Hand-over after the visit to the rehabilitation clinic group

They want a wheeled lower limb exoskeleton walker for people with high paraplegia: a machine that raises the user from sitting, holds them upright and walks their legs while a helper pushes it. They run the machines in their own clinics and repair them with their own technicians, so worn items should be standard sizes that come out with hand tools. Expect 200 machines a year.

**Users.** 1.55 to 1.85 m tall and up to 100 kg. The whole weight may come on the ball of one foot. A spasm can push 1,000 N forward at the shin. Some lean 600 N on one arm.

**Walking.** Up to 25 full strides a minute, with at least 250 mm of foot travel and a shorter stride for beginners. The feet must stay off the floor.

**Getting in.** Users transfer from wheelchairs with seats about 500 mm high, and want to stay within 50 mm of that. Sitting to standing should take no more than 40 s.

**Getting about.** It passes 850 mm doorways, and is no longer than 950 mm when pushed. One helper moves it, so 160 kg is the limit.

**Power.** 24 V, to suit their chargers. A charge lasts a 40-minute session, and the battery can be swapped.

**Safety.** If power fails, the helper must be able to lower the user and free the legs. The emergency stop must work without software. They will want IEC 60601-1.

**Surroundings.** Indoors, on level floors, wiped down with disinfectant between users.

We have our own tube, sheet, machining, welding and coating shops, and a small printing room. Regular suppliers cover castings, mouldings, extrusions, springs, upholstery, textiles, circuit boards and drives.

**Design reasoning**

**What the body asks of the machine**

I take the thigh as 0.245 of body height, and the shod knee height as 0.285 of it plus 25 mm. For 1.55 to 1.85 m that gives thighs of 380 to 453 mm and knee heights of 467 to 552 mm. Three loads size the structure: 1,000 N on the ball of one foot, 1,000 N forward at the shin, and 981 N on the seat while it rises.

**One crank for each leg**

Motors at hip and knee would allow any gait. But a 250 mm foot path puts the foot at least 125 mm fore or aft of the hip at one end, so 981 N asks 123 N m there. Four axes would also depend on software for a safe path.

One crank a side moves the shank instead. Crank, thigh and a stiff shank with two links form a four-bar linkage, which fixes both joint angles. With the shank at its shortest, the foot rises about 100 mm, so the crank needs roughly 981 N × 0.05 m = 49 N m; a fitted leg asks more at its peak. The throw is 85 mm, and a second seat at 60 mm gives the beginner's stride.

**A drive 65 mm deep**

Between frame plate and outer cover lie 65 mm. That takes a 63 mm wide size 030 worm reducer, but none large enough to turn the crank directly. A toothed belt therefore follows it: 30 × 80/22 = 109:1. A 3,000 rpm motor gives 27.5 rpm.

The 250 W motor gives 0.8 N m. With 71% efficiency in the worm and 96% in the belt, that is 59 N m at the crank. I rate it at 50 N m, which asks 14.3 N m of a reducer rated at 16. The driver limits the peak to 100 N m.

The large pulley idles on the crankshaft and drives through an 8 mm detent pin in the hollow crank pin. At the peak it carries 100/0.085 = 1.2 kN, or 1.7 kN on the short stride. Pulled out, it frees the leg from worm and brake.

**Legs that fit many people**

The thigh telescopes to 386, 426 or 466 mm, within about 20 mm of any user. The shank slides in a row of five slots, for knee heights of 372 to 557 mm with gaps of no more than 15 mm. A shorter thigh changes the linkage, so the stay has three holes, one for each length.

The foot hangs 72 mm inboard of the knee hub's middle. Its 72 N m falls on two bushes 17 mm apart. With half the direct load that makes 4.7 kN on 25 × 15 mm, or 13 MPa, which suits dry composite bushes.

At the ankle, 1,000 N acts 135 mm ahead of the pivot. The stop dowel at 36 mm radius takes 3.75 kN, or 33 MPa in shear at Ø12. A spring only lifts the empty toe.

The shin bracket sees 1,000 N × 109 mm = 109 N m. Beside its screw recess that makes about 230 MPa, so bracket and band are S355; S235 would have no margin.

**Raising the user without a mast**

A sling hoist needs a mast taller than the user. I choose a seat that swings 90° about a pin between the knees, from level to upright, on one 35 × 35 × 3 tube. At the seat's middle, the user's weight asks at most about 2.8 kN of the actuator, which gives 6 kN. Walking position is 15° short of upright, 158 mm of stroke away: 32 s at 5 mm/s. Its quick release lowers the seat, damped, without power.

Lowered, the seat loads the front cross beams with 981 N × 546 mm = 536 N m. Two beams joined by end plates take it. The seat's middle is then at most 59 mm behind the rear wheels' contact. The 142 kg machine holds that down if its own centre lies more than 42 mm ahead of them, or 143 mm for someone on the seat's rear edge, and battery, beams and console sit far forward. Where it lies must be worked out and tipping tested; if it falls short, the rear castors move back, which adds length.

**Frame height by hand**

Hip height differs by about 160 mm between users. Powered columns would add four drives for a setting made once a session. Instead, posts slide 240 mm on base columns in 30 mm steps. Four 270 N gas springs bear 110 kg, so little is left to the hands, and star knobs lock the posts. It is done without the user aboard.

**Steel, skins and 200 a year**

The mass limit allows steel, which is also easy to weld in a repair. Sawn S235 tube and laser-cut plate need no tooling. Bearing and bush seats in welded pieces are finished after welding, because heat moves them. Pins, axles and crankshafts are turned from C45.

The large covers are vacuum-formed ABS with 3° draft: injection moulds of that size don't suit 200 sets. The 400 heel cups are printed in PA12. Pads are self-skinning foam, which wipes clean. Most welded steel is powder coated; the bases are zinc plated instead, because posts slide on their columns.

**Power and stopping**

Two leg motors at 11 A and 2 A for control draw 24 A, so a 20 Ah pack lasts 50 minutes. It slides out at the rear of the front box, and the charger stays outside the machine.

The stop button has two contacts. One opens the supply of contactor coil and brakes, the other the motor drivers' enable line, so each stops the drives without software. Motor leads run under the side covers and no cable crosses a leg joint. The lift's lead hangs in a loop.

**Building and mending it**

Side frames are joined by the beams and set on the bases. Drives, covers and crank discs follow, then complete legs, seat lift, top cap and arm rests. For service, a hatch in the inner cover reaches the belt's tensioning screws, and with the crank disc off the belt comes out. Bearings are 6204 and 6004, and the belt has a standard 8 mm pitch.

**Check against the brief**

- Users of 1.55 to 1.85 m: met, with a mismatch of up to 20 mm in the thigh and 8 mm in knee height.
- 100 kg on one foot: missed by the reducer; the rest is to be tested. A fitted leg may ask about 85 N m for a moment, which puts 24 N m on the 16 N m reducer. This is the drive's weak spot, and a stripped worm wheel would drop the leg. The reducer must be rated for the driver's peak, 100 × 22/80/0.96 = 29 N m, and hold a spasm against the motor's brake, which has a lever of about 0.13 m at the crank: 1,000 N × 0.13 m × 22/80 = 36 N m. A larger one widens the sides, for which the doorway leaves 102 mm, and drive tube and covers must make room for its height.
- 100 kg on the seat: to be tested. The actuator has ample force, and the arm's tube sees 981 N × 313 mm = 307 N m above its lug, or about 90 MPa, but more at the end of the weld.
- Spasm: missed by the reducer, as above; bracket about 230 MPa, and the whole shin support is to be tested.
- 600 N on one arm: to be tested. A 6 mm rest plate would see 172 MPa on average, but its bracket supports only the outer half, so the peak is higher. The plate is therefore 10 mm thick, which brings the 172 down to 62 MPa.
- 25 strides a minute: met unloaded at 27.5; to be tested with a user.
- Foot travel of 250 mm: estimated at 290 mm or more on the long throw; to be measured. The shorter stride is met by the second seat.
- Feet off the floor: to be tested. I expect 7 mm, and perhaps 3 under full load. If that is too little, the frame must stand a step higher, and for the tallest, who already take all 240 mm, posts and columns must grow.
- Transfer height: missed for taller users. The seat lowers to 413 mm plus the frame's setting: about 473 to 503 mm up to 1.65 m, but up to 653 mm for the tallest. Powered columns could lower the frame for the transfer, with both cranks parked high and the footplates empty: are they worth four more drives to the clinics?
- Rise in 40 s: met at 32 s by the actuator's rated speed.
- Doorway: met as drawn, 738 mm, or 748 with the castors at their widest; to be checked again with the larger reducers.
- Length: met, 828 mm when pushed; 924 with the seat lowered.
- 160 kg: estimated at 142, to which larger reducers and any powered columns add; to be weighed.
- 24 V, 40 minutes, swappable battery: met with a new pack, 50 minutes at rated current; a pack worn to 80% gives 40 with nothing left for the lift, so it must be replaced sooner.
- Worn items: missed in part. Bearings, bushes and belts are standard, but bearings and bushes are pressed in and need a puller or press. They are supplied ready fitted in the parts that unbolt, at the cost of more spares: bearing housing, large pulley, both halves of the thigh, links, seat arm, and the shank slide with its foot. Refilling the old parts still takes a press: will the clinics buy one, or send the parts to us?
- Lowering and freeing without power: provided by lever and pins; to be tested with a loaded seat.
- Stop without software: provided by its two contacts; to be tested with the finished boards.
- IEC 60601-1 and disinfectant resistance: to be tested. The shin cuffs are of coated fabric, as plain fabric doesn't wipe clean like the foam. Wiping down is missed by the belts and straps, which are a weak spot. They need coated fabric, and buckles instead of hook and loop, with padding beneath, for these users don't feel a buckle press. Where each buckle lies, and how thick its padding is, must be worked out.

The release pins also narrow the rear entry between the cranks to 396 mm, and the hips of a 100 kg user may be wider. It must be tried with broad users; if it is too tight, the sides move apart, which takes from the doorway's 102 mm as the reducers do.

**Still open**

The model that follows has none of these changes yet.

- Holding up its release: reducer, tipping, belts and straps, the rear entry, the clinics' answers on columns and press, and every test named above.

design.py (build123d, millimetres) builds the pieces and their assembly, and ends with product, the parts list, where each made piece names the folder of its shop programs. Its other words: bodies: what moves as one, the first standing still; joins: how the copies of a body hold; joints: a tree, each at 0 in the pose drawn; stops: copies that meet at the end of a range; loops: pins that close a linkage; couples: gears, screws, belts and cables; springs: their two ends; cables: drawn only; order: each copy with the way it comes from, and how far; show: about six seconds of the product at work; carries: the load of its use; yearly: how many are made in a year; spec: the ratings, loads, sizes and flows of such a product; drives: what moves each axis; tools: tool points with their payload. Part 1 of 5:

FILE: design.py
"""Wheeled lower limb exoskeleton walker: a crank on each side walks a jointed leg, and a powered seat raises the user."""

import functools
import math

from build123d import *

# x runs rearward from the nose of the base. Side-view points are (x, z); a name in _Y is a distance from the middle plane.
LEFT, RIGHT = SIDES = (-1, 1)


def polar(start, length, angle):
    return start[0] + length * math.cos(math.radians(angle)), start[1] + length * math.sin(math.radians(angle))


def heading(start, end):
    return math.degrees(math.atan2(end[1] - start[1], end[0] - start[0]))


def local(origin, angle, x, y):
    """The point (x, y) of a frame that stands at origin, turned by angle."""
    return polar(polar(origin, x, angle), y, angle + 90)


def corner(a, from_a, b, from_b):
    """The point at these distances from a and b, clockwise of the line from a to b."""
    span = math.dist(a, b)
    return polar(a, from_a, heading(a, b) - math.degrees(math.acos((from_a**2 + span**2 - from_b**2) / (2 * from_a * span))))


def tan(angle):
    return math.tan(math.radians(angle))


def tight(d):
    """The reamed hole that grips a dowel."""
    return round(d - SEAT_GRIP, 2)


def box(w, h, wall, r):
    return {"type": "box", "w": w, "h": h, "wall": wall, "r": r}


def pipe(d, wall):
    return {"type": "tube", "d": d, "wall": wall}


PITCH = {3: 0.5, 4: 0.7, 5: 0.8, 6: 1, 8: 1.25, 10: 1.5, 12: 1.75, 20: 1.5}  # M20 is the fine thread
CLEAR, SLOT_W = {3: 3.4, 4: 4.5, 5: 5.5, 6: 6.6, 8: 9, 10: 11}, 8.5
LEAD_IN, PLAY, PLATE, DRAFT, VENT, PILOT = 0.5, 0.04, 6, 3, 4, 2.8  # PLAY comes off a shaft that slips into a reamed hole
SEAT_GRIP, STRETCH = 0.02, 0.97  # a seat is so much under its bearing or dowel, and a soft grip's bore this share of its bar
RIVET_NUT_D, RIVET_NUT_L, RIVET_NUT_NECK = 7, 9.8, 4.3  # M5, as set

# ---- Base. A sawn tube is (section, from, to, mitre at from, mitre at to).
SIDE_Y, FRONT_X, REAR_X, POST_D = 320, 85, 677, 31.75  # posts of 1 1/4 inch tube
FRAME_BOX = box(40, 40, 3, 6)
POST_Y = SIDE_Y + FRAME_BOX["h"] / 2 - FRAME_BOX["wall"] - POST_D / 2  # a post has 2 mm of play in its socket, and its bolts draw it against the outer wall
POST = pipe(POST_D, 3)
CASTOR_X, CASTOR_H, CASTOR_D, CASTOR_W, CASTOR_TRAIL, CASTOR_TYRE = (88, 690), 80, 65, 36, 18, 3.5
CASTOR_TURN = {LEFT: (180, 75), RIGHT: (0, -60)}
BOSS_D, BOSS_FLANGE = 22, 4
BASE_BOX = box(60, 30, 3, 6)
BASE_Z = CASTOR_H + BOSS_FLANGE + BASE_BOX["h"] / 2
BASE_TOP = BASE_Z + BASE_BOX["h"] / 2
BASE_TUBE = (BASE_BOX, 30, 745, 0, 0)
POST_BOLT_Z, POST_BOLTS_UP, POST_BOLT_HOLE = {FRONT_X: 785, REAR_X: 490}, (0, 50), 11  # the lower of two bolts
PLUG_D, PLUG_L, PLUG_FIRST, PLUG_NOSE = 25.4, 88, 20, 6
PLUG_Z = {x: z - PLUG_FIRST for x, z in POST_BOLT_Z.items()}
SHELL_WALL, SHELL_HALF, SHELL_EDGE, SHELL_STAND, SHELL_SCREW_X, SHELL_REST_X = 2.8, 48, 8, 10, 710, 200
SHELL_TOP, SHELL_HOLE = BASE_TOP + SHELL_STAND + SHELL_WALL, 26.5
SKIRT = 12  # how far a forming tool reaches below the trimmed rim
NOSE_FOOT, NOSE_TOP = (5, 124), (30, 166)
SHELL_SIDE = [(-2, CASTOR_H - SKIRT), (777, CASTOR_H - SKIRT), (769, SHELL_TOP, 12), (173, SHELL_TOP, 5), (163, NOSE_TOP[1], 12), (*NOSE_TOP, 12), (*NOSE_FOOT, 20)]
BUMPER_D, BUMPER_T = 28, 3
FRONT_POST, REAR_POST = ((POST, shell + 1, PLUG_Z[x] + PLUG_L - PLUG_NOSE, 0, 0) for x, shell in ((FRONT_X, NOSE_TOP[1]), (REAR_X, SHELL_TOP)))

# ---- Frame height: each post slides on a column of the base, a gas spring in the column bears its share of the weight, and a knob's point locks it in a row of holes
COLUMN, FRAME_RISE, RISE_STEP, RISE_HOLE = pipe(25.4, 2.5), 240, 30, 6  # 1 inch tube
FRONT_COLUMN, REAR_COLUMN = ((COLUMN, BASE_TOP, z, 0, 0) for z in PLUG_Z.values())
RISE_KNOB_Z, RISE_STUD, RISE_DOG, RISE_BOSS, RISE_SPIGOT = {FRONT_X: 405, REAR_X: 200}, 16, (5.5, 3), (16, 9), (12, 2.5)
GAS_STROKE, GAS_LONG, GAS_TUBE, GAS_ROD_D, GAS_STUD, GAS_GUIDE, GAS_PISTON = 250, 545, (18, 292), 8, 8, 20, (15, 8)  # GAS_LONG lies between its studs, extended
GAS_SEAT, GAS_WELD_HOLE = (20, 16), 8
GAS_SEAT_Z = {x: z + FRAME_RISE - GAS_LONG for x, z in PLUG_Z.items()}  # its top

# ---- Front rail, clamped on the posts
RAIL_Z, RAIL_X, RAIL, RAIL_ANGLE, RAIL_BEND = 481, 50, pipe(28, 2.5), 12, 60
COLLAR_H, COLLAR_HALF, COLLAR_GAP, COLLAR_BACK, COLLAR_SCREW, COLLAR_SEAT, COLLAR_BORE = 46, 31, 0.75, 23, 22.5, 9, 11
COLLAR_PAD = (-17, 33)
RAIL_END = (FRONT_X + COLLAR_PAD[0], POST_Y - COLLAR_PAD[1])
RAIL_KNEE_Y = RAIL_END[1] - (RAIL_END[0] - RAIL_X) / tan(RAIL_ANGLE)
RING_D, RING_H, RING_BORE = 42, 14, 32
SLIM_BOX = box(45, 25, 2, 4)
RAIL_LUG, RAIL_LUG_X = (box(25, 45, 2, 4), 8, 80, 0, 0), (86, 112)

# ---- Side covers and top cap
OUTER_Y, INNER_Y, SEAM, COVER_WALL, COVER_EDGE = 368, 253, 0.25, 3, 10
OUTER_DEEP, INNER_DEEP = OUTER_Y - SIDE_Y - SEAM, SIDE_Y - SEAM - INNER_Y
COVER_TOP, BAND_Z, HOUSING_TOP = 965, 806, 594
BAND_FRONT, BAND_FOOT, NOTCH, ELBOW = (59, 778), (594, 300), (208, BAND_Z), (455, HOUSING_TOP)
COVER_SIDE = [(BAND_FRONT[0], COVER_TOP, 14), (*BAND_FRONT, 14), (*BAND_FOOT, 70), (760, BAND_FOOT[1], 138), (760, HOUSING_TOP, 145), (*ELBOW, 30), (*NOTCH, 30), (583, BAND_Z, 16), (534, COVER_TOP, 14)]
BAND_ANGLE, UPPER_ANGLE = heading(BAND_FRONT, BAND_FOOT), heading(NOTCH, ELBOW)
COVER_SCREWS = [(260, 885), (510, 885), (263, 684), (498, 416), (635, 329)]  # their heads lie flush, for the shin bracket sweeps over the cover
COVER_BOSS_D, INSERT_D, INSERT_L = 16, 6, 8
CAP_RIM, CAP_TOP, CAP_WALL, CAP_EDGE, CAP_BRIDGE_X, CAP_BAY_R = 966, 1013, 3, 7, 221, 15
CONSOLE_ROOT, CONSOLE_SLOPE, CONSOLE_LONG, CONSOLE_HIGH = (60, CAP_RIM), 39, 140, 50
CONSOLE_TIP = polar(CONSOLE_ROOT, CONSOLE_LONG, 180 - CONSOLE_SLOPE)
CONSOLE_BROW = polar(CONSOLE_TIP, CONSOLE_HIGH, 90 - CONSOLE_SLOPE)
CONSOLE_CREASE = (CONSOLE_BROW[0] + (CONSOLE_BROW[1] - CAP_TOP) / tan(CONSOLE_SLOPE), CAP_TOP)
CAP_FOOT = CAP_RIM - SKIRT
CAP_SIDE = [(*CONSOLE_BROW, 10), (*polar(CONSOLE_TIP, -8, 90 - CONSOLE_SLOPE), 10), (CONSOLE_TIP[0] - 12, CAP_FOOT), (537, CAP_FOOT), (518, CAP_TOP, 10), (*CONSOLE_CREASE, 25)]
CONSOLE_SHEET, CONSOLE_PLATE = 2, (-1, 134, 359)  # from, to, half width
SCREEN_X, SCREEN_CUT, SCREEN_BEZEL = 74, (80, 128), (90, 140)
CONSOLE_SCREWS = [(x, y) for x in (SCREEN_X, 118) for y in (-330, 330)]
FACE_SCREWS = CONSOLE_SCREWS[:2]  # one each side of the screen holds its boss from above
STOP_AT, STOP_HOLE, SWITCH_AT, SWITCH_HOLE, SOCKET_AT, SOCKET_HOLE = (150, 130), 22.3, (150, -130), 20.2, (50, -220), 16.2
ROUTER_R = 7  # inside corners of the trimmed covers

# ---- Side frame
BRACE_BOX = box(30, 40, 2.5, 5)
FRAME_HALF = FRAME_BOX["h"] / 2
PLATE_Y = SIDE_Y - FRAME_HALF - PLATE
TOP_Z, MID_Z, DRIVE_Z, FRAME_FOOT = 935, 835, 565, 707
FRONT_SOCKET = (FRAME_BOX, FRAME_FOOT, TOP_Z + FRAME_HALF, 0, 0)
REAR_SOCKET = (FRAME_BOX, 334, DRIVE_Z + 1, 0, 35)
TOP_TUBE, MID_TUBE = (FRAME_BOX, FRONT_X + FRAME_HALF, 524, 0, -17), (FRAME_BOX, FRONT_X + FRAME_HALF, 560, 0, -17)
BRACE_START = (162, MID_Z - FRAME_HALF)
BRACE_END = (BRACE_START[0] + (BRACE_START[1] - DRIVE_Z) / tan(-UPPER_ANGLE), DRIVE_Z)
DIAGONAL_TUBE = (BRACE_BOX, 0, math.dist(BRACE_START, BRACE_END), 90 + UPPER_ANGLE, UPPER_ANGLE / 2)
DRIVE_TUBE = (BRACE_BOX, BRACE_END[0], REAR_X - FRAME_HALF, -UPPER_ANGLE / 2, 0)
HIP_PLATE = [(70, 950, 5), (70, FRAME_FOOT, 5), (155, FRAME_FOOT, 10), (*local(BAND_FRONT, BAND_ANGLE, 235, 12), 10), (*local(BAND_FRONT, BAND_ANGLE, 235, 108), 10), (168, 820, 42), (558, 820, 5), (515, 950, 5)]
DRIVE_PLATE = [(*local(BAND_FRONT, BAND_ANGLE, 385, 12), 10), (594, 316, 20), (660, 316, 20), (692, 340, 10), (692, 548, 10), (655, 575, 10), (452, 575, 10), (*local(BAND_FRONT, BAND_ANGLE, 385, 108), 10)]
STRUT_LEAN, STRUT_FOOT = 16, (612, DRIVE_Z + BRACE_BOX["w"] / 2)
STRUT_RISE = MID_Z - FRAME_HALF - STRUT_FOOT[1]
STRUT = (POST, 0, STRUT_RISE / math.cos(math.radians(STRUT_LEAN)), STRUT_LEAN, STRUT_LEAN)
HANDLE_Z, HANDLE_D, HANDLE_FROM, HANDLE_LONG = 618, 42, 626, 153
HANDLE_ROOT = (STRUT_FOOT[0] - (HANDLE_Z - STRUT_FOOT[1]) * tan(STRUT_LEAN), HANDLE_Z)
HANDLE_STUB = (pipe(25, 2), 8, 170, 0, 0)
REST_X, REST_BOLT = 422, 25
CAP_POST_X, CAP_POST_D, CAP_SPIGOT, CAP_HOLE = (130, REST_X - REST_BOLT, REST_X + REST_BOLT), 18, 14, 14.5

# ---- Cross beams and the grey box
BOX_X, BOX_Z, BOX_SHEET, BOX_TOP, WING_Y, WING_X, WING_Z = 60, 704, 1.5, 964, 346, 136, 769
BEAM_BOX, BEAM_X, BEAM_END, BEAM_END_W, BEAM_BOLT, BEAM_SLEEVE = box(60, 40, 3, 6), 185, 10, 70, 17, 16
BEAM_Z = (BOX_Z + BOX_SHEET + BEAM_BOX["h"] / 2, 885)
HANGER_BOLT_X, HANGER_BOLT_Y = BEAM_X + 14, 45  # the bolts pull behind, and the flange bears on the beam in front
BEAM = (BEAM_BOX, BEAM_END - PLATE_Y, PLATE_Y - BEAM_END, 0, 0)
LID_X, LID_HALF, LID_SCREW_Y, TRAY_SCREW_Y = BEAM_X + BEAM_BOX["w"] / 2, INNER_Y - 4, 200, 240
BAY_X, BAY_Z = LID_X + BOX_SHEET + 1, BOX_Z - 3.5  # the inner covers are cut back to here
GROMMET_AT, GROMMET_HOLE, TRAY_POST_HOLE = (130, -60), 12, 37
LIFT_FUSE_AT, LIFT_FUSE_HOLE, LIFT_FUSE_CAP, LIFT_FUSE_H = (88, -70), 12.2, (14, 15), 30  # its cap stands under the box
CRADLE_SHEET, CRADLE_X, CRADLE_SIDE, CRADLE_BACK = 2, 72, 30, 80
CRADLE_Z = BEAM_Z[0] + BEAM_BOX["h"] / 2
PACK_Y, PACK_W, PACK_H, PACK_SCREW, DOCK_DEEP, DOCK_SEAT, DOCK_SCREW = 142, 160, 105, 94, 12, 4, 22
PACK_Z = CRADLE_Z + CRADLE_SHEET + PACK_H / 2
CLINCH = {4: (5.4, 7.9), 5: (6.4, 8.7)}  # shank and body of the self-clinching nuts
STANDOFF_H, STANDOFF_D, BOARD_T, BOARD_HOLE, BOARD_R = 8, 4.2, 1.6, 3.2, 2
BOARD_X = BOX_X + STANDOFF_H
DRIVER, DRIVER_AT = (90, 70), [(y, 790) for y in (-222, -117, -12)]  # (y, z)
CONTROLLER, CONTROLLER_AT, BOARD_MARGIN = (140, 84), (-117, 895), 4.5
DRIVER_PLUGS, POWER_PLUG_H, POWER_POLES, SIGNAL_PLUG_H = {"supply": (0, -25), "motor": (0, 26), "control": (26, 26)}, 16, 7.2, 7
CONTROLLER_PLUGS = {"pendant": (-48, 34), "switch": (-28, 34), "screen": (-8, 34), "stop": (14, 34), "coil": (30, 34), "supply": (48, 34), "left driver": (-42, -34), "lift driver": (0, -34), "right driver": (42, -34),
                    "lift position": (-21, -34), "rail": (21, -34),
                    **{f"{side} {lead}": (u, v) for side, u in (("left", -58), ("right", 58)) for lead, v in (("sensor", 14), ("encoder", 0), ("brake", -14))}}
SUPPLY_POLES = 3.96  # the controller's supply plug is a JST VH
CONTACTOR_AT, FUSE_AT, CONTROL_FUSE_AT, EAR, CONTACTOR, FUSE, TERMINAL_H = (70, 905), (185, 905), (185, 930), 34, (46, 40, 44), (52, 20, 18), 8

# ---- Bearings: bore, outside, width, diameter of the inner ring; then the lip of the hub and the DIN 472 groove
B6204, B6004 = (20, 47, 14, 28.6), (20, 42, 12, 27)
LIP = {B6204: (41, 3), B6004: (37, 3)}
GROOVE = {B6204: (49.5, 1.85, 4.15), B6004: (44.5, 1.85, 4.15)}  # diameter, width, bore beyond it
SPACER = (26, 19)  # between two bearings
END_RING_D, END_RING_T, DRAW = 26, 5, 0.5  # a pin is DRAW shorter than what its screw clamps
PACK = {b: 2 * b[2] + SPACER[1] for b in LIP}
HUB_L = {b: LIP[b][1] + PACK[b] + sum(GROOVE[b][1:]) for b in LIP}
DRY_BUSH, SHIM_T, FLOAT = (25, 16.5, 1.5, 35), 2.75, 0.1  # bore, length, wall and flange of the bushes in knee, link and large pulley
BUSH_SEAT = DRY_BUSH[0] + 2 * DRY_BUSH[2]

# ---- Gait linkage: crank, thigh, and the shank with its two links as the coupler
HIP, KNEE, CRANK, THROW, CRANK_ANGLE = (425, 885), (318, 431), (622, 453), 85, {LEFT: 150, RIGHT: 330}
SHORT_THROW, SHORT_THROW_ANGLE = 60, 180  # the seat for a shorter stride, plugged while it is free
SHANK_LEAN = 26.5
PIN_AT = {s: polar(CRANK, THROW, CRANK_ANGLE[s]) for s in SIDES}
THIGH_L, LINK_L = math.dist(HIP, KNEE), math.dist(KNEE, PIN_AT[LEFT])
KNEE_AT = {s: corner(HIP, THIGH_L, PIN_AT[s], LINK_L) for s in SIDES}
THIGH_ANGLE = {s: heading(HIP, KNEE_AT[s]) for s in SIDES}
LINK_ANGLE = {s: heading(KNEE_AT[s], PIN_AT[s]) for s in SIDES}
SHANK_ANGLE = {s: SHANK_LEAN - 90 + LINK_ANGLE[s] - LINK_ANGLE[LEFT] for s in SIDES}

# ---- Crank drive
DISC_Y, DISC_T, DISC_D, DISC_GAP, DISC_BOLT_R, DISC_BOLTS, DISC_SPIGOT = 252, 8, 216, 3, 18, 4, 18
WHEEL_Y, WHEEL_W, WHEEL_TEETH, PINION_TEETH = DISC_Y + DISC_T + 1, 25, 80, 22
INDEX_R, INDEX_D, INDEX_ANGLE = 66, 30, 60  # the window in the large pulley is 2.5 times the home sensor's face
BELT_PITCH, BELT_TEETH, BELT_W, BELT_Y, BELT_ANGLE, BELT_BACK, BELT_LAND, BELT_TOOTH = 8, 90, 20, 263.5, 165.5, 1.55, 0.69, 2.8  # HTD 8M
WHEEL_R, PINION_R = (n * BELT_PITCH / math.tau for n in (WHEEL_TEETH, PINION_TEETH))
BELT_SPAN = 140
for _ in range(12):
    BELT_SLANT = math.asin((WHEEL_R - PINION_R) / BELT_SPAN)
    BELT_RUN = (BELT_PITCH * BELT_TEETH - WHEEL_R * (math.pi + 2 * BELT_SLANT) - PINION_R * (math.pi - 2 * BELT_SLANT)) / 2
    BELT_SPAN = BELT_RUN / math.cos(BELT_SLANT)
BELT_PHASE = (math.pi / 2 - BELT_SLANT - math.radians(CRANK_ANGLE[LEFT] - BELT_ANGLE)) * WHEEL_R % BELT_PITCH
PINION = polar(CRANK, BELT_SPAN, BELT_ANGLE)
PINION_ANGLE = BELT_ANGLE + 90 - math.degrees(BELT_SLANT + (BELT_PHASE + 19 * BELT_PITCH - BELT_RUN) / PINION_R)
PINION_Y, PINION_L, PINION_BORE, PINION_SET = 261.5, 31.5, 14, 27.75
HOUSING_D, HOUSING_FLANGE, HOUSING_FLANGE_T, HOUSING_BOLT_R = 60, 95, 7, 39.5
HOUSING_Y = PLATE_Y - HOUSING_FLANGE_T
SHAFT_HEAD, WHEEL_RECESS_D, WHEEL_RING = (50, 8.5), 52, (34, 2)
WHEEL_HUB_Y, WHEEL_RING_Y = DISC_Y + DISC_T + SHAFT_HEAD[1] + FLOAT + DRY_BUSH[2], WHEEL_Y + WHEEL_W + FLOAT
# The large pulley idles on the crankshaft, and drives the leg through a detent pin in the hollow crank pin. With that pulled, the leg is moved by hand whatever motor and brake do
DETENT_PIN_D = 8  # pin diameter
DETENT_PIN_GRIP = 60  # grip length, shoulder to ball
DETENT_PIN_TIP = 8.5  # length past the grip
DETENT_PIN_BALL = 3  # ball diameter
DETENT_PIN_OUT = 0.65  # how far the ball stands out
DETENT_PIN_SHOULDER = 12  # shoulder diameter
DETENT_PIN_ST = 2.5  # shoulder thickness
DETENT_PIN_TAB = 9  # height of the flattened end above the shoulder
DETENT_PIN_TT = 4  # thickness of the flattened end
DETENT_PIN_EYE = 2.8  # hole for the ring
DETENT_PIN_WIRE = 1.8  # ring wire
DETENT_PIN_RING = 25  # ring, outer diameter
RELEASE_HOLE, DRIVE_BUSH, DRIVE_SEAT_DEEP = 8.2, (8.1, 12, 8), 19
RELEASE_Y = WHEEL_Y + DRIVE_BUSH[2] + 0.3 - DETENT_PIN_GRIP  # the ball snaps out behind the bush
RELEASE_EYE_Z = DETENT_PIN_ST + DETENT_PIN_TAB - DETENT_PIN_EYE / 2 - 1.5
PINION_KEY, PINION_KEY_AT = (5, 25, 3, 2.3), 17  # DIN 6885: width, length, depth in the shaft and in the hub
REDUCER_W, REDUCER_BODY, REDUCER_HALF, WORM_OFFSET, REDUCER_FACE = 63, 56, 40, 30, 55
REDUCER_SEAT, REDUCER_SPIGOT, REDUCER_PCD, REDUCER_THREAD = 75, (55, 2.5), 65, 11  # the side face of a size 030 worm box: four M6 round a spigot
REDUCER_HOLES = [polar((0, 0), REDUCER_PCD / 2, 45 + 90 * k) for k in range(4)]
SLED_T, SLED_D, SLED_EAR, TENSION = 4, 86, 18, (-2, 3)  # the reducer's plate slides so far to tension the belt
SLED_HOLES = [polar((0, 0), 48, angle) for angle in (110, 165, 305)]  # a key reaches each through the hatch, past belt and crank disc
SLED_Y = PLATE_Y + PLATE
REDUCER_Y = SLED_Y + SLED_T - REDUCER_SPIGOT[1]
REDUCER_BOLTS, SLED_BOLTS = ([local(PINION, BAND_ANGLE, *p) for p in points] for points in (REDUCER_HOLES, SLED_HOLES))
HATCH_D, HATCH_T, HATCH_TIP, HATCH_GAP, HATCH_STAND, HATCH_STUD = 110, 5, 2, 1, 35, 5
HATCH_HOLES = [polar((0, 0), 46, way * 70) for way in (-1, 1)]
HATCH_POSTS = [local(PINION, BELT_ANGLE, *p) for p in HATCH_HOLES]
HATCH_Y = PLATE_Y - HATCH_STAND - HATCH_T
MOTOR_D, MOTOR_L, MOTOR_FLANGE, MOTOR_FLANGE_T, MOTOR_BOLT, BRAKE_L, ENCODER_L = 60, 130, 62, 8, 24.5, 29, 18
MOTOR_SPIGOT = (50, 3)  # a 60 mm servo flange: four M4 on a 70 circle
SENSOR_AT, SENSOR_Y = polar(CRANK, INDEX_R, 100), WHEEL_Y + WHEEL_W + 2

# ---- Thigh
THIGH_Y, HIP_HUB_Y, HIP_HUB_D, SMALL_HUB_D = 208, 244, 56, 48
AXLE_D, AXLE_SPIGOT, AXLE_COLLAR = 40, 20, 5
THIGH_TUBE, THIGH_NECK = (box(50, 30, 2, 4), 38, 353, 0, 0), (SLIM_BOX, 10, 100, 0, 0)  # measured up from the knee; the tube ends a little under the cover, to slide up for the shortest thigh
THIGH_SLIDE = (SLIM_BOX, 16, 240, 0, 0)  # measured down from the hip
THIGH_STEP, THIGH_STEPS, NUT_BAR = 40, 3, (150, 30, 8)  # three thigh lengths
THIGH_HOLES = [225 - k * THIGH_STEP for k in range(THIGH_STEPS + 1)]  # below the hip
THIGH_BOLTS = THIGH_HOLES[:2]
THIGH_FACE_Y = THIGH_Y - THIGH_TUBE[0]["h"] / 2
THIGH_SLIDE_Y = THIGH_FACE_Y + THIGH_TUBE[0]["wall"]  # the screws draw the slide against this wall
STOP_REACH, KNEE_STOP_T, KNEE_BLOCK_T, KNEE_BLOCK_R, KNEE_BLOCK_SWEEP = 42, 10, 12, 25.5, 24  # stop and block bear the 400 N m at which they stall the drive

# ---- Shank: its x runs down the bar, its y rearward
SHANK_Y, SHANK_T, SHANK_W, SHANK_KINK, SHANK_LINE, SHANK_END = 227, 12, 52, 110, -15, 318
STAY_T = 8
LINK_Y, STAY_Y, SLIDE_Y = SHANK_Y + SHANK_T, SHANK_Y - STAY_T, SHANK_Y - SHANK_T
KNEE_HUB_L, KNEE_SPIGOT, KNEE_HEAD_T = 32, 20, 3
KNEE_HUB_Y, LINK_HUB_Y = (y - SHIM_T - FLOAT - DRY_BUSH[2] for y in (SHANK_Y, DISC_Y))
KNEE_JOURNAL = KNEE_HUB_L + 2 * (DRY_BUSH[2] + FLOAT)
STAY_PIN, ANKLE = (60, -7.5), (354, 22)
STAY_PIN_D, STAY_RESET = 12, 15.5  # the stay has a hole for each thigh length, and each turns the shank back so far
SHANK_CLAMP, CLAMP_X, SHANK_TRAVEL = (28, 16, 2), 276, (-5, 30)
SHANK_STEP, SHANK_SLOTS, SLIDE_W, SLIDE_TOP, SLIDE_KINK = 50, 5, 44, 82, 325  # the two screws take any two neighbouring slots, which lets the shank out by up to 150 more
GUIDE_DOWEL, BRACKET_DOWEL_L = 8, 16  # it runs in a slot beside a clamp screw, and keeps the shin bracket from turning
SLIDE_SCREW_AT, SLIDE_SCREW_L, SLIDE_SCREW_FLANGE = (CLAMP_X + SHANK_STEP, SHANK_LINE), 20, (17.8, 1.5)  # it and the clamp screw, both at 20 N m, keep the slide from rocking
KNEE_STRAIGHT = heading((0, 0), (ANKLE[0] + (SHANK_SLOTS - 2) * SHANK_STEP + SHANK_TRAVEL[1], ANKLE[1]))  # of the longest shank
STAY_AT = {s: local(KNEE_AT[s], SHANK_ANGLE[s], *STAY_PIN) for s in SIDES}
ANKLE_AT = {s: local(KNEE_AT[s], SHANK_ANGLE[s], *ANKLE) for s in SIDES}
STAY_L = math.dist(STAY_AT[LEFT], PIN_AT[LEFT])
LINK_EYE, LINK_W, STAY_W, HUB_EYE = 21, 36, 32, 31
LINK_SCREW_X = 18  # a set screw beside the knee's ring keeps the shank from swinging while the stay pin is moved
STAY_HEAD, PIN_THREAD, PIN_RELIEF, PIN_FLATS = (24, 2.5), 20, (17.7, 2.5), 30
BRACKET_X, BRACKET_W, BRACKET_BAR, BRACKET_BEND, BRACKET_ENDS, BRACKET_SLOT = 152, 36, 10, 16, (-68, 11), (-27, 1)
BRACKET_WIDE, BRACKET_FLARE = 50, (-41, -34)  # it is wider where it lies on the shank
BRACKET_RECESS, RECESS_W, RECESS_DEEP = (-33, -7), 16.5, 5.5  # clamp and screw lie sunk, and pass under cover and crank disc
BRACKET_SCREW_AT, BRACKET_DOWEL_AT = (BRACKET_X, -20), (BRACKET_X, -6)
CUFF_LINE, CUFF_R, CUFF_T, CUFF_X, CUFF_L, CUFF_WING = -40, 63, 5, 147, 150, 75  # CUFF_LINE is the centre of its round front
LEG_LINE, LEG_R, SHIN_PAD, SHIN_PAD_X = 12, 56, (124, 100, 76, 15, 4), 142  # the pad sets the user's shin on the line from knee to ankle
BAND_X, BAND_W, BAND_T, BAND_WRAP, BAND_TAB = 172, 76, 5, 150, 32
BAND_R = CUFF_R + CUFF_T + BAND_T
STRAP_T, STRAP_GAP = 2, 0.2  # the webbing has hooks on one face and loops on the other; its ends lie so far apart
CALF_STRAP_X, CALF_STRAP_W, CALF_STRAP_WRAP, CALF_STRAP_TAIL = 197, 50, 155, 120
CALF_SCREW_Y, CALF_SCREW_Z = -20, CALF_STRAP_X - BAND_X  # band and strap serve both legs, so the band has a hole each side of its middle

# ---- Foot: its x runs rearward from the ankle, its z up
FOOT_Y, SOLE_Z, SOLE_T, SOLE_HALF, HEEL_X, TAB_X, RIB_X = 135, -23, 10, 55, 60, -48, -105
TOE_BEND_X, TOE_L, TOE_SPRING, TOE_BEND = -161, 48, 20, 12  # the toe is turned up
ANKLE_UP, ANKLE_DOWN = 15, 15  # from square to the line from knee to ankle; the spring holds an empty plate on the upper stop
TOE_UP, ANKLE_TRAVEL = ANKLE_UP - heading((0, 0), ANKLE), ANKLE_UP + ANKLE_DOWN
FOOT_ANGLE = {s: SHANK_ANGLE[s] + 90 - TOE_UP for s in SIDES}
ANKLE_HUB_D, ANKLE_HUB_L, ANKLE_HUB_Y, ANKLE_BOLT_HOLE = 28, 27.6, 211.2, 12
ANKLE_CHEEK_Y, ANKLE_LUG_Y, ANKLE_LUG_T = 240, 205, 5
ANKLE_CHEEK_TOP = [(98, 24, 12), (-18, 22, 10)]
ARC_R, ARC_ANGLE, ARC_DOWEL = 36, 105, 12  # the stop pin, with the sole square to the shank
SPRING_X, SPRING_Y, SPRING_D, SPRING_WIRE, SPRING_L, SPRING_FREE, SPRING_COILS = 42, 220, 22, 2.5, 64, 77, 11
SPRING_SEAT, SPRING_SPIGOT, SPRING_TOOTH = (15.5, 10), 8, (9, 14)
TREAD_T, FOOT_STRAP_X, FOOT_STRAP_W, FOOT_STRAP_H, FOOT_STRAP_R, STRAP_SCREW, STRAP_LAP = 2, -135, 38, 66, 24, 30, 58
HEEL_R, HEEL_WALL, HEEL_H, HEEL_CENTRE, HEEL_CHEEK_X = 45, 8, 52, 2, -32
HEEL_SCREWS = [polar((HEEL_CENTRE, 0), HEEL_R + HEEL_WALL / 2, a) for a in (-50, 50)]
ANKLE_STRAP_AT, ANKLE_STRAP_ANGLE, ANKLE_STRAP_W, ANKLE_STRAP_H = (-20, -6), 125, 20, 95  # its ends close over the instep, and no tail hangs to the floor
ANKLE_STRAP_SCREWS = {way: polar(ANKLE_STRAP_AT, (STRAP_T + STRAP_GAP) * (way > 0), ANKLE_STRAP_ANGLE) for way in (-1, 1)}

# ---- Seat lift
PIVOT, ROD_EYE, ARM_REACH, ACTUATOR_SHUT, STROKE = (355, 520), (218, 484), 392, 345, 175  # the seat swings from level to upright
ARM_EYE = corner(ROD_EYE, ACTUATOR_SHUT + STROKE, PIVOT, ARM_REACH)
ACTUATOR_ANGLE = heading(ROD_EYE, ARM_EYE)
LIFT_SWING = heading(PIVOT, ARM_EYE) - heading(PIVOT, corner(ROD_EYE, ACTUATOR_SHUT, PIVOT, ARM_REACH))
WALK_BACK = 15  # upright is the stowed end; with a user the lift stops so many degrees short of it, and the pad stands 130 behind the hips
WALK_STROKE = ACTUATOR_SHUT + STROKE - math.dist(ROD_EYE, polar(PIVOT, ARM_REACH, heading(PIVOT, ARM_EYE) - WALK_BACK))
CHEEK_Y, HANGER_T, HANGER_X, HANGER_WEB = 22.5, 12, (176, 213), 140
HANGER_TOP = BOX_Z - HANGER_T
CHEEK = [(70, 498, 4), (70, 468, 10), (84, 410, 8), (104, 410, 8), (108, 462, 4), (197, 498, 4), (195, 456, 12), (231, 470, 4), (286, 390, 8), (325, 468, 30), (392, 500, 25), (375, 562, 25), (HANGER_X[1], 580, 10),
         (HANGER_X[1], HANGER_TOP), (HANGER_X[0], HANGER_TOP), (HANGER_X[0], 535, 15)]
CLIP_AT, CLIP_ANGLE = (94, 424), 165
ARM_BOX, ARM_X, ARM_TOP, ARM_DIP, ARM_BEND, ARM_NOSE = box(35, 35, 3, 4.5), 523, 930, 15, 90, 24
ARM_CORNER = (ARM_X, PIVOT[1] - (ARM_X - PIVOT[0]) * tan(ARM_DIP))
ARM_LEG = ARM_BEND * tan((90 + ARM_DIP) / 2)
ARM_CENTRE = (ARM_X - ARM_BEND, ARM_CORNER[1] + ARM_LEG)
LUG_TAIL_ROOT, LUG_TAIL_TIP, LUG_TAIL_R = (16, -26), (3, -5), 25  # height over the tube, and angle in its bend
ARM_HUB_D, ARM_HUB_L = 25, 2 * CHEEK_Y - 2.4
PIVOT_D, EYE_PIN, ROD_D, EYE_HOLE, EYE_W = 16, 10, 25, 10.2, 28
EYE_SLOT = 7  # the actuator's rear clevis takes the coated lug at any thickness that the plate comes in
SLEEVE_Z, SEAT_TRAVEL, SEAT_STEP = 865, (-60, 0), 15
KNOB_Z, GUIDE_Z = SLEEVE_Z + 25, SLEEVE_Z - 50
SEAT_STUD, SEAT_DOG, SEAT_HOLE = 16, (7, 4), 7.5  # the knob's thread, and its point, which enters a row of holes
SEAT_SLEEVE = (box(42, 42, 3, 6), -65, 55, 0, 0)
SEAT_Z, SEAT_PAD, SEAT_BOARD, SEAT_PLATE, SEAT_SCREWS = 896, (288, 280, 36, 32, 20), (260, 250, 12, 20), (220, 150, 4), (180, 110)
SEAT_X = ARM_X - SEAT_SLEEVE[0]["w"] / 2 - SEAT_PLATE[2]
SEAT_NUT = (100, 24, 10)
SEAT_BELT_Z, SEAT_BELT_W, SEAT_BELT_HALF, SEAT_BELT_DEEP, SEAT_BELT_BENDS, SEAT_BELT_LAP, SEAT_BELT_SCREW = 970, 60, 176, 240, (30, 90), 160, 30

# ---- Forearm rests and trunk support
REST_Z, REST_Y, REST_MID, REST_PAD, REST_PLATE = 1077, 280, 331, (340, 120, 28, 16, 10), (328, 108, 10, 10)  # 10 thick, for a lean of 600 N on the grip
BRACKET_L, BRACKET_T, BRACKET_WEB_Y, BRACKET_TIP_Y, GUSSET_TIP_Y, REST_SCREW_Y = 88, 5, 278, 338, 326, 304
HOOP_D, HOOP_HALF, HOOP_H, HOOP_BEND, HOOP_Y = 8, 38, 26, 12, 332  # the rest's nuts come in over the hoop
GRIP_X, GRIP_D, GRIP_TOP, STEM_D, GRIP_FLUTES, FLUTE_R, FLUTE_DEEP = 192, 27, 1215, 16, 10, 3, 0.8
TRUNK_X, TRUNK_Y, TRUNK_T, TRUNK_W, TRUNK_TOP, TRUNK_LOW = 429, 212, 4, 112, 1211, 1030
TRUNK_FOOT_Y, TRUNK_KNOB, TRUNK_KNOB_Y, TRUNK_STEP = 272, 36, 246, 14  # a second pair of holes sets the pads closer
TRUNK_PAD, TRUNK_PAD_Z = (120, 150, 25, 15, 10), 1140
WIRE_D, WIRE_HALF, WIRE_Z, WIRE_DROP, WIRE_BEND, WIRE_GAP = 8, 78, 1194, 156, 12, 1
TRUNK_BELT_T, TRUNK_BELT_H, TRUNK_BELT_Z, TRUNK_BELT_R = 4, 130, 1117, 4.5
TRUNK_TAIL, TAIL_SLANT, TAIL_BEND, TAPE_T, TAPE_W, LOOP_TAPE_L, HOOK_TAPE_L = 100, 15, 15, 2, 100, 360, 80
TRUNK_BELT_HALF = TRUNK_Y - TRUNK_BELT_R

UP, DOWN = (Align.CENTER, Align.CENTER, Align.MIN), (Align.CENTER, Align.CENTER, Align.MAX)
CUT = Mode.SUBTRACT


# ======== Sketches and features that several pieces share
def outline(corners, inset=0):
    """A sketch through corners (x, y) or (x, y, radius)."""
    with BuildSketch(mode=Mode.PRIVATE) as sketch:
        with BuildLine():
            FilletPolyline(*[c[:2] for c in corners], radius=[(*c, 0)[2] for c in corners], close=True)
        make_face()
        if inset:
            offset(amount=-inset)
    return sketch.sketch


def bar(start, end, width, mode=Mode.ADD):
    """A round-ended bar or slot between two points of the open sketch."""
    with Locations(((start[0] + end[0]) / 2, (start[1] + end[1]) / 2)):
        SlotCenterToCenter(math.dist(start, end), width, rotation=heading(start, end), mode=mode)


def holes(points, d):
    """Round holes in the open sketch."""
    with Locations(*points):
        Circle(d / 2, mode=CUT)


def arc_band(radius, thick, start, sweep):
    """A strip rolled round the origin, counterclockwise from the angle start."""
    with BuildSketch(mode=Mode.PRIVATE) as sketch:
        with BuildLine():
            inner, outer = (CenterArc((0, 0), r, start, sweep) for r in (radius, radius + thick))
            Line(inner @ 0, outer @ 0)
            Line(inner @ 1, outer @ 1)
        make_face()
    return sketch.sketch


def ribbon(start, angle, moves, thick):
    """A strip whose middle line leaves start at this angle. A move is a length, or a bend (radius, degrees counterclockwise)."""
    with BuildSketch(mode=Mode.PRIVATE) as sketch:
        with BuildLine():
            ends = []
            for left in (thick / 2, -thick / 2):
                way = angle
                begin = at = polar(start, left, angle + 90)
                for move in moves:
                    if isinstance(move, tuple):
                        edge = JernArc(at, polar((0, 0), 1, way), move[0] - (left if move[1] > 0 else -left), move[1])
                        way += move[1]
                    else:
                        edge = Line(at, polar(at, move, way))
                    at = tuple(edge @ 1)[:2]
                ends.append((begin, at))
            for a, b in zip(*ends):
                Line(a, b)
        make_face()
    return sketch.sketch


def hollow(section):
    """The cross-section of a tube."""
    with BuildSketch(mode=Mode.PRIVATE) as sketch:
        for inset, mode in ((0, Mode.ADD), (section["wall"], CUT)):
            if section["type"] == "tube":
                Circle(section["d"] / 2 - inset, mode=mode)
            else:
                RectangleRounded(section["w"] - 2 * inset, section["h"] - 2 * inset, section["r"] - inset, mode=mode)
    return sketch.sketch


def sawn(section, start, end, first, last):
    """Adds a tube along X, with its two mitres."""
    extrude(Plane.YZ.offset(start - 40) * hollow(section), amount=end - start + 80, dir=(1, 0, 0))
    split(bisect_by=Plane((start, 0, 0), z_dir=(1, -tan(first), 0)), keep=Keep.TOP)
    split(bisect_by=Plane((end, 0, 0), z_dir=(1, -tan(last), 0)), keep=Keep.BOTTOM)


def cross_holes(xs, d):
    """Holes along Z through a tube that lies along X."""
    with Locations(*[(x, 0) for x in xs]):
        Cylinder(d / 2, 100, mode=CUT)


def turned(outside, inside=(), lead_in=LEAD_IN):
    """Adds a body turned about Z. Steps are (diameter, length) from z = 0 up; both ends get a lead-in."""
    def flank(steps, way):
        points, z = [], 0
        for d, length in steps:
            points += [(d / 2, z), (d / 2, z + length)]
            z += length
        if not (way and lead_in):
            return points
        first, last = points[0][0], points[-1][0]
        return [(first + way * lead_in, 0), (first, lead_in), *points[1:-1], (last, z - lead_in), (last + way * lead_in, z)]

    bore = flank(inside, 1) if inside else flank([(0, sum(length for _, length in outside))], 0)
    revolve(Plane.XZ * outline(flank(outside, -1) + bore[::-1]), Axis.Z)


def tapped(d, depth, at, way):
    """A blind tapped hole from the point at, with its tap drill three pitches deeper."""
    core, floor = (d - PITCH[d]) / 2, depth + 3 * PITCH[d]
    section = outline([(0, 0), (d / 2, 0), (d / 2, depth), (core, depth), (core, floor), (0, floor + core * tan(31))])
    place = Plane(at, z_dir=way)
    revolve(place.location * (Plane.XZ * section), Axis(at, way), mode=CUT)


def countersunk(d, depth):
    """A hole down from each open location for an ISO 10642 screw."""
    CounterSinkHole(CLEAR[d] / 2, 1.12 * d, depth, 90)


def rivet_nut_holes():
    """A hole through one wall of a tube, down from each open location, for a rivet nut that lies flush."""
    CounterSinkHole(RIVET_NUT_D / 2, RIVET_NUT_D / 2 + LEAD_IN, RIVET_NUT_L, 90)


def lead_ins(piece, fits):
    """Chamfers both mouths of the holes of these diameters."""
    chamfer(piece.edges().filter_by(GeomType.CIRCLE).filter_by(lambda e: e.is_closed and round(2 * e.radius, 3) in fits), LEAD_IN)


def sheet(sketch, thick, fits=()):
    """A flat piece of plate; fits are the diameters of its reamed holes."""
    with BuildPart() as plate:
        extrude(sketch, amount=thick, dir=(0, 0, 1))
        if fits:
            lead_ins(plate, fits)
    return plate.part


def tube_piece(tube, xs=(), d=CLEAR[8]):
    with BuildPart() as piece:
        sawn(*tube)
        if xs:
            cross_holes(xs, d)
    return piece.part


def turned_piece(outside, inside=(), lead_in=LEAD_IN):
    with BuildPart() as piece:
        turned(outside, inside, lead_in)
    return piece.part


def wire_piece(points, radius, section):
    """Rod or tube bent through points that lie in the plane z = 0."""
    with BuildPart() as piece:
        with BuildLine() as path:
            FilletPolyline(*points, radius=radius)
        start, way = Vector(points[0]), Vector(points[1]) - Vector(points[0])
        sweep(Plane(start, x_dir=Vector(0, 0, 1).cross(way), z_dir=way) * section, path.wire())
    return piece.part


def disc(d):
    with BuildSketch(mode=Mode.PRIVATE) as sketch:
        Circle(d / 2)
    return sketch.sketch


def foam_pad(size):
    """Adds a self-skinned foam pad whose back lies on z = 0. size: length, width, thickness, radius of corners and of edges."""
    with BuildSketch(mode=Mode.PRIVATE) as back:
        RectangleRounded(size[0], size[1], size[3])
    pad = extrude(back.sketch, amount=size[2], taper=2)
    fillet(pad.edges().group_by(Axis.Z)[-1], size[4])


# ======== Skin: vacuum-formed ABS
def flanks(half, foot):
    """The cross-section of a formed cover: half wide at the height foot, with draft."""
    return Plane.YZ * outline([(y * (half - rise * tan(DRAFT)), foot + rise) for y, rise in ((-1, -30), (1, -30), (1, 160), (-1, 160))])


def above_foot(faces):
    """The edges of these faces that don't lie on the forming table."""
    edges = ShapeList(e for face in faces for e in face.edges())
    low = min(e.bounding_box().min.Z for e in edges)
    return [e for e in edges if e.bounding_box().max.Z > low + 1]


@functools.cache
def shell_body(inset):
    with BuildPart() as body:
        extrude(Plane.XZ * outline(SHELL_SIDE, inset), amount=60, both=True)
        extrude(flanks(SHELL_HALF - inset, CASTOR_H), amount=800, both=True, mode=Mode.INTERSECT)
        fillet(above_foot(body.faces().filter_by(GeomType.PLANE).filter_by(lambda f: abs(f.normal_at().Y) > 0.9)), SHELL_EDGE - inset)
    return body.part


def make_base_shell():
    with BuildPart() as shell:
        add(shell_body(0))
        add(shell_body(SHELL_WALL), mode=CUT)
        split(bisect_by=Plane.XY.offset(CASTOR_H))
        for x, d in ((FRONT_X, SHELL_HOLE), (REAR_X, SHELL_HOLE), (SHELL_SCREW_X, CLEAR[5])):
            with Locations((x, 0, BASE_TOP)):
                Cylinder(d / 2, 80, align=UP, mode=CUT)
    return shell.part


@functools.cache
def cover_body(deep, inset, skirt=0):
    """A side cover as a solid, its rim on z = 0."""
    with BuildPart() as body:
        extrude(Plane.XY.offset(-skirt) * outline(COVER_SIDE, inset - skirt * tan(DRAFT)), amount=skirt + deep - inset, dir=(0, 0, 1), taper=DRAFT)
        fillet(body.edges().group_by(Axis.Z)[-1], COVER_EDGE - inset)
    return body.part


def seam_notches(outer):
    """What passes through the seam of the side covers: (point in the wall, direction, diameter)."""
    strut = [((STRUT_FOOT[0] - (z - STRUT_FOOT[1]) * tan(STRUT_LEAN), z), 90 + STRUT_LEAN, POST_D + 2) for z in (HOUSING_TOP, BAND_Z)]
    return [*strut, ((REAR_X, 315), 90, POST_D + 5), *[((x, COVER_TOP), 90, CAP_POST_D + 2) for x in CAP_POST_X if outer or x > BAY_X]]


NOTCH_LONG, SOCKET_NOTCH_DEEP = 30, FRAME_HALF + 1
SOCKET_NOTCH = [(FRONT_X + way * SOCKET_NOTCH_DEEP, z, ROUTER_R) for way, z in ((-1, 720), (1, 720), (1, 790), (-1, 790))]
BAY = [(0, BAY_Z), (BAY_X, BAY_Z, ROUTER_R), (BAY_X, COVER_TOP + 20), (0, COVER_TOP + 20)]

COVER_OPENINGS = [(CRANK, DISC_D + 2 * DISC_GAP), (PINION, HATCH_D + 2 * HATCH_GAP), (HIP, AXLE_D + 4)]


@functools.cache
def side_cover(outer):
    deep = OUTER_DEEP if outer else INNER_DEEP
    with BuildPart() as cover:
        add(cover_body(deep, 0))
        add(cover_body(deep, COVER_WALL, SKIRT), mode=CUT)
        for point, angle, d in seam_notches(outer):
            with Locations(Plane((*point, -SEAM), z_dir=(*polar((0, 0), 1, angle), 0))):
                Cylinder(d / 2, NOTCH_LONG, mode=CUT)
        if outer:
            extrude(outline(SOCKET_NOTCH), amount=SOCKET_NOTCH_DEEP, both=True, mode=CUT)
        else:
            with BuildSketch(Plane.XY.offset(-1)):
                add(outline(BAY))
                for point, d in COVER_OPENINGS:
                    with Locations(point):
                        Circle(d / 2)
            extrude(amount=deep + 2, mode=CUT)
            with Locations(*[(*p, deep) for p in COVER_SCREWS]):
                countersunk(5, deep)
    return cover.part


def make_belt_hatch():
    """With it off, the belt is tensioned; with the crank disc off too, the belt comes out. Its screws lie flush, for the links sweep over them."""
    with BuildPart() as hatch:
        with BuildSketch():
            Circle(HATCH_D / 2 - HATCH_TIP)
            holes([(-BELT_SPAN, 0)], DISC_D + 2 * (DISC_GAP + HATCH_TIP))
            offset(amount=HATCH_TIP)
        extrude(amount=HATCH_T)
        with Locations(*[(*p, HATCH_T) for p in HATCH_HOLES]):
            countersunk(5, HATCH_T)
    return hatch.part


def mirrored(shape):
    with BuildPart() as piece:
        add(mirror(shape, Plane.XZ, mode=Mode.PRIVATE))
    return piece.part


def make_left_outer_cover():
    return side_cover(True)


def make_right_outer_cover():
    return mirrored(side_cover(True))


def make_left_inner_cover():
    return mirrored(side_cover(False))


def make_right_inner_cover():
    return side_cover(False)


CONSOLE = Plane((CONSOLE_ROOT[0], 0, CONSOLE_ROOT[1]), x_dir=(-1, 0, tan(CONSOLE_SLOPE)), z_dir=(tan(CONSOLE_SLOPE), 0, 1))


@functools.cache
def cap_body(inset):
    bay = [(CAP_BRIDGE_X, -INNER_Y, CAP_BAY_R), (700, -INNER_Y, 5), (700, INNER_Y, 5), (CAP_BRIDGE_X, INNER_Y, CAP_BAY_R)]
    with BuildPart() as body:
        extrude(Plane.XZ * outline(CAP_SIDE, inset), amount=OUTER_Y + 10, both=True)
        extrude(flanks(OUTER_Y - inset, CAP_RIM), amount=600, both=True, mode=Mode.INTERSECT)
        extrude(Plane.XY.offset(CAP_RIM + 60) * outline(bay, -inset - 60 * tan(DRAFT)), amount=90, dir=(0, 0, -1), taper=DRAFT, mode=CUT)
        rim = [e for e in above_foot(body.faces()) if abs(e.center().Y) > INNER_Y - CAP_BAY_R / 2 and abs((e % 0.5).Y) < 0.5 and (e.center().X > CAP_BRIDGE_X + CAP_BAY_R + 20 or abs(e.center().Y) > SIDE_Y)]
        fillet(rim, CAP_EDGE - inset)
    return body.part


def make_top_cap():
    with BuildPart() as cap:
        add(cap_body(0))
        add(cap_body(CAP_WALL), mode=CUT)
        split(bisect_by=Plane.XY.offset(CAP_RIM))
        split(bisect_by=CONSOLE)
        with BuildSketch(Plane.XY.offset(CAP_TOP)):
            for points, d in (([(x, s * SIDE_Y) for x in CAP_POST_X for s in SIDES], CAP_HOLE), ([STOP_AT], STOP_HOLE), ([SWITCH_AT], SWITCH_HOLE)):
                with Locations(*points):
                    Circle(d / 2)
        extrude(amount=2 * CAP_WALL, both=True, mode=CUT)
        with BuildSketch(CONSOLE.offset(CONSOLE_HIGH)):
            with Locations((SCREEN_X, 0)):
                RectangleRounded(*SCREEN_CUT, ROUTER_R)
            with Locations(*FACE_SCREWS):
                Circle(CLEAR[5] / 2)
        extrude(amount=2 * CAP_WALL, both=True, mode=CUT)
    return cap.part


def make_console_plate():
    start, end, half = CONSOLE_PLATE
    with BuildSketch() as flat:
        with Locations(((start + end) / 2, 0)):
            RectangleRounded(end - start, 2 * half, 5)
        holes(CONSOLE_SCREWS, CLEAR[5])
        holes([SOCKET_AT], SOCKET_HOLE)
    return sheet(flat.sketch, CONSOLE_SHEET)


def bonded_boss(length):
    """An ABS block that is cemented into a cover, with a seat for a heat-set insert at each end."""
    return turned_piece([(COVER_BOSS_D, length)], [(INSERT_D, length)], 0.3)


def make_cover_boss():
    return bonded_boss(OUTER_Y - COVER_WALL - PLATE_Y - PLATE)


def make_cover_spacer():
    return bonded_boss(PLATE_Y - INNER_Y - COVER_WALL)


def make_console_boss():
    return bonded_boss(CONSOLE_HIGH - CAP_WALL - CONSOLE_SHEET)


# ======== Base and front rail
def make_base_tube():
    with BuildPart() as tube:
        sawn(*BASE_TUBE)
        for x in CASTOR_X:
            with Locations((x, 0)):
                Cylinder(BOSS_D / 2 + 0.1, BASE_BOX["h"], align=DOWN, mode=CUT)
        with Locations((SHELL_SCREW_X, 0, BASE_BOX["h"] / 2)):
            rivet_nut_holes()
    return tube.part


def make_castor_boss():
    """Tapped M12 for the castor's stem."""
    long = BASE_BOX["h"] - BASE_BOX["wall"] - 1
    return turned_piece([(30, BOSS_FLANGE), (BOSS_D, long)], [(12, BOSS_FLANGE + long)])


def post(tube, x):
    """Two holes for its bolts, and one in the wall toward the user for the knob's boss."""
    with BuildPart() as piece:
        sawn(*tube)
        cross_holes([POST_BOLT_Z[x] + z for z in POST_BOLTS_UP], CLEAR[8])
        with Locations((RISE_KNOB_Z[x], 0)):
            Cylinder(RISE_SPIGOT[0] / 2 + 0.1, POST_D, align=UP, mode=CUT)
    return piece.part


def make_front_post():
    return post(FRONT_POST, FRONT_X)


def make_rear_post():
    return post(REAR_POST, REAR_X)


def make_post_plug():
    """Welded into the top of a post: its nose leads the post into the socket, its cross threads take the bolts, and the gas spring bears under it."""
    with BuildPart() as plug:
        turned([(PLUG_D, PLUG_L)], lead_in=1.5)
        tapped(6, GAS_STUD + 2, (0, 0, 0), (0, 0, 1))
        with Locations(*[Plane.XZ * Pos(0, PLUG_FIRST + z) for z in POST_BOLTS_UP]):
            Cylinder(8 / 2, 2 * PLUG_D, mode=CUT)
    return plug.part


def make_knob_boss():
    return turned_piece([RISE_SPIGOT, RISE_BOSS], [(8, RISE_SPIGOT[1] + RISE_BOSS[1])])


def column(tube, x):
    """A row of holes for the knob's point, and one opposite through which the gas spring's seat is welded."""
    with BuildPart() as piece:
        sawn(*tube)
        with Locations(*[(RISE_KNOB_Z[x] + rise, 0) for rise in range(0, FRAME_RISE + 1, RISE_STEP)]):
            Cylinder(RISE_HOLE / 2, COLUMN["d"], align=UP, mode=CUT)
        with Locations((GAS_SEAT_Z[x] - GAS_SEAT[1] / 2, 0)):
            Cylinder(GAS_WELD_HOLE / 2, COLUMN["d"], align=DOWN, mode=CUT)
    return piece.part


def make_front_column():
    return column(FRONT_COLUMN, FRONT_X)


def make_rear_column():
    return column(REAR_COLUMN, REAR_X)


def make_gas_spring_seat():
    return turned_piece([GAS_SEAT], [(6, GAS_SEAT[1])])


def make_stop_ring():
    with BuildPart() as ring:
        turned([(RING_D, RING_H)], [(RING_BORE, RING_H)], 1)
        with Locations(Plane.YZ * Pos(0, RING_H / 2)):
            Cylinder(6 / 2, RING_D, align=UP, mode=CUT)
    return ring.part


RAIL_PATH = [(RAIL_END[0], -RAIL_END[1]), (RAIL_X, -RAIL_KNEE_Y), (RAIL_X, RAIL_KNEE_Y), RAIL_END]


def make_front_rail():
    return wire_piece(RAIL_PATH, RAIL_BEND, hollow(RAIL))


def make_collar():
    """The front half of the clamp; the rail is welded to its slanted face."""
    pad = [polar(COLLAR_PAD, reach, RAIL_ANGLE) for reach in ((-COLLAR_GAP - COLLAR_PAD[0]) / math.cos(math.radians(RAIL_ANGLE)), -16.5)]
    with BuildPart() as collar:
        with BuildSketch():
            add(outline([(-COLLAR_GAP, -COLLAR_HALF), pad[0], (*pad[1], 2), (pad[1][0], -COLLAR_HALF, 16)]))
            Circle(POST_D / 2, mode=CUT)
        extrude(amount=COLLAR_H / 2, both=True)
        for y in (-COLLAR_SCREW, COLLAR_SCREW):
            tapped(6, 13, (-COLLAR_GAP, y, 0), (-1, 0, 0))
    return collar.part


def make_collar_cap():
    with BuildPart() as cap:
        with BuildSketch():
            add(outline([(COLLAR_GAP, -COLLAR_HALF), (COLLAR_BACK, -COLLAR_HALF, 12), (COLLAR_BACK, COLLAR_HALF, 12), (COLLAR_GAP, COLLAR_HALF)]))
            Circle(POST_D / 2, mode=CUT)
        extrude(amount=COLLAR_H / 2, both=True)
        with Locations(*[Plane.YZ.offset(COLLAR_BACK) * Pos(y, 0) for y in (-COLLAR_SCREW, COLLAR_SCREW)]):
            CounterBoreHole(CLEAR[6] / 2, COLLAR_BORE / 2, COLLAR_BACK - COLLAR_SEAT, COLLAR_BACK)
    return cap.part


def coped(tube, d, xs=()):
    """A tube whose end is milled to sit on a round of diameter d at the origin."""
    with BuildPart() as piece:
        sawn(*tube)
        Cylinder(d / 2, 100, mode=CUT)
        if xs:
            cross_holes(xs, CLEAR[8])
    return piece.part


def make_rail_lug():
    return coped(RAIL_LUG, RAIL["d"], [x - RAIL_X for x in RAIL_LUG_X])


# ======== Side frame; left and right are welded from the same pieces
def make_front_socket():
    return tube_piece(FRONT_SOCKET, [POST_BOLT_Z[FRONT_X] + z for z in POST_BOLTS_UP], POST_BOLT_HOLE)


def make_rear_socket():
    return tube_piece(REAR_SOCKET, [POST_BOLT_Z[REAR_X] + z for z in POST_BOLTS_UP], POST_BOLT_HOLE)


def make_top_tube():
    return tube_piece(TOP_TUBE)
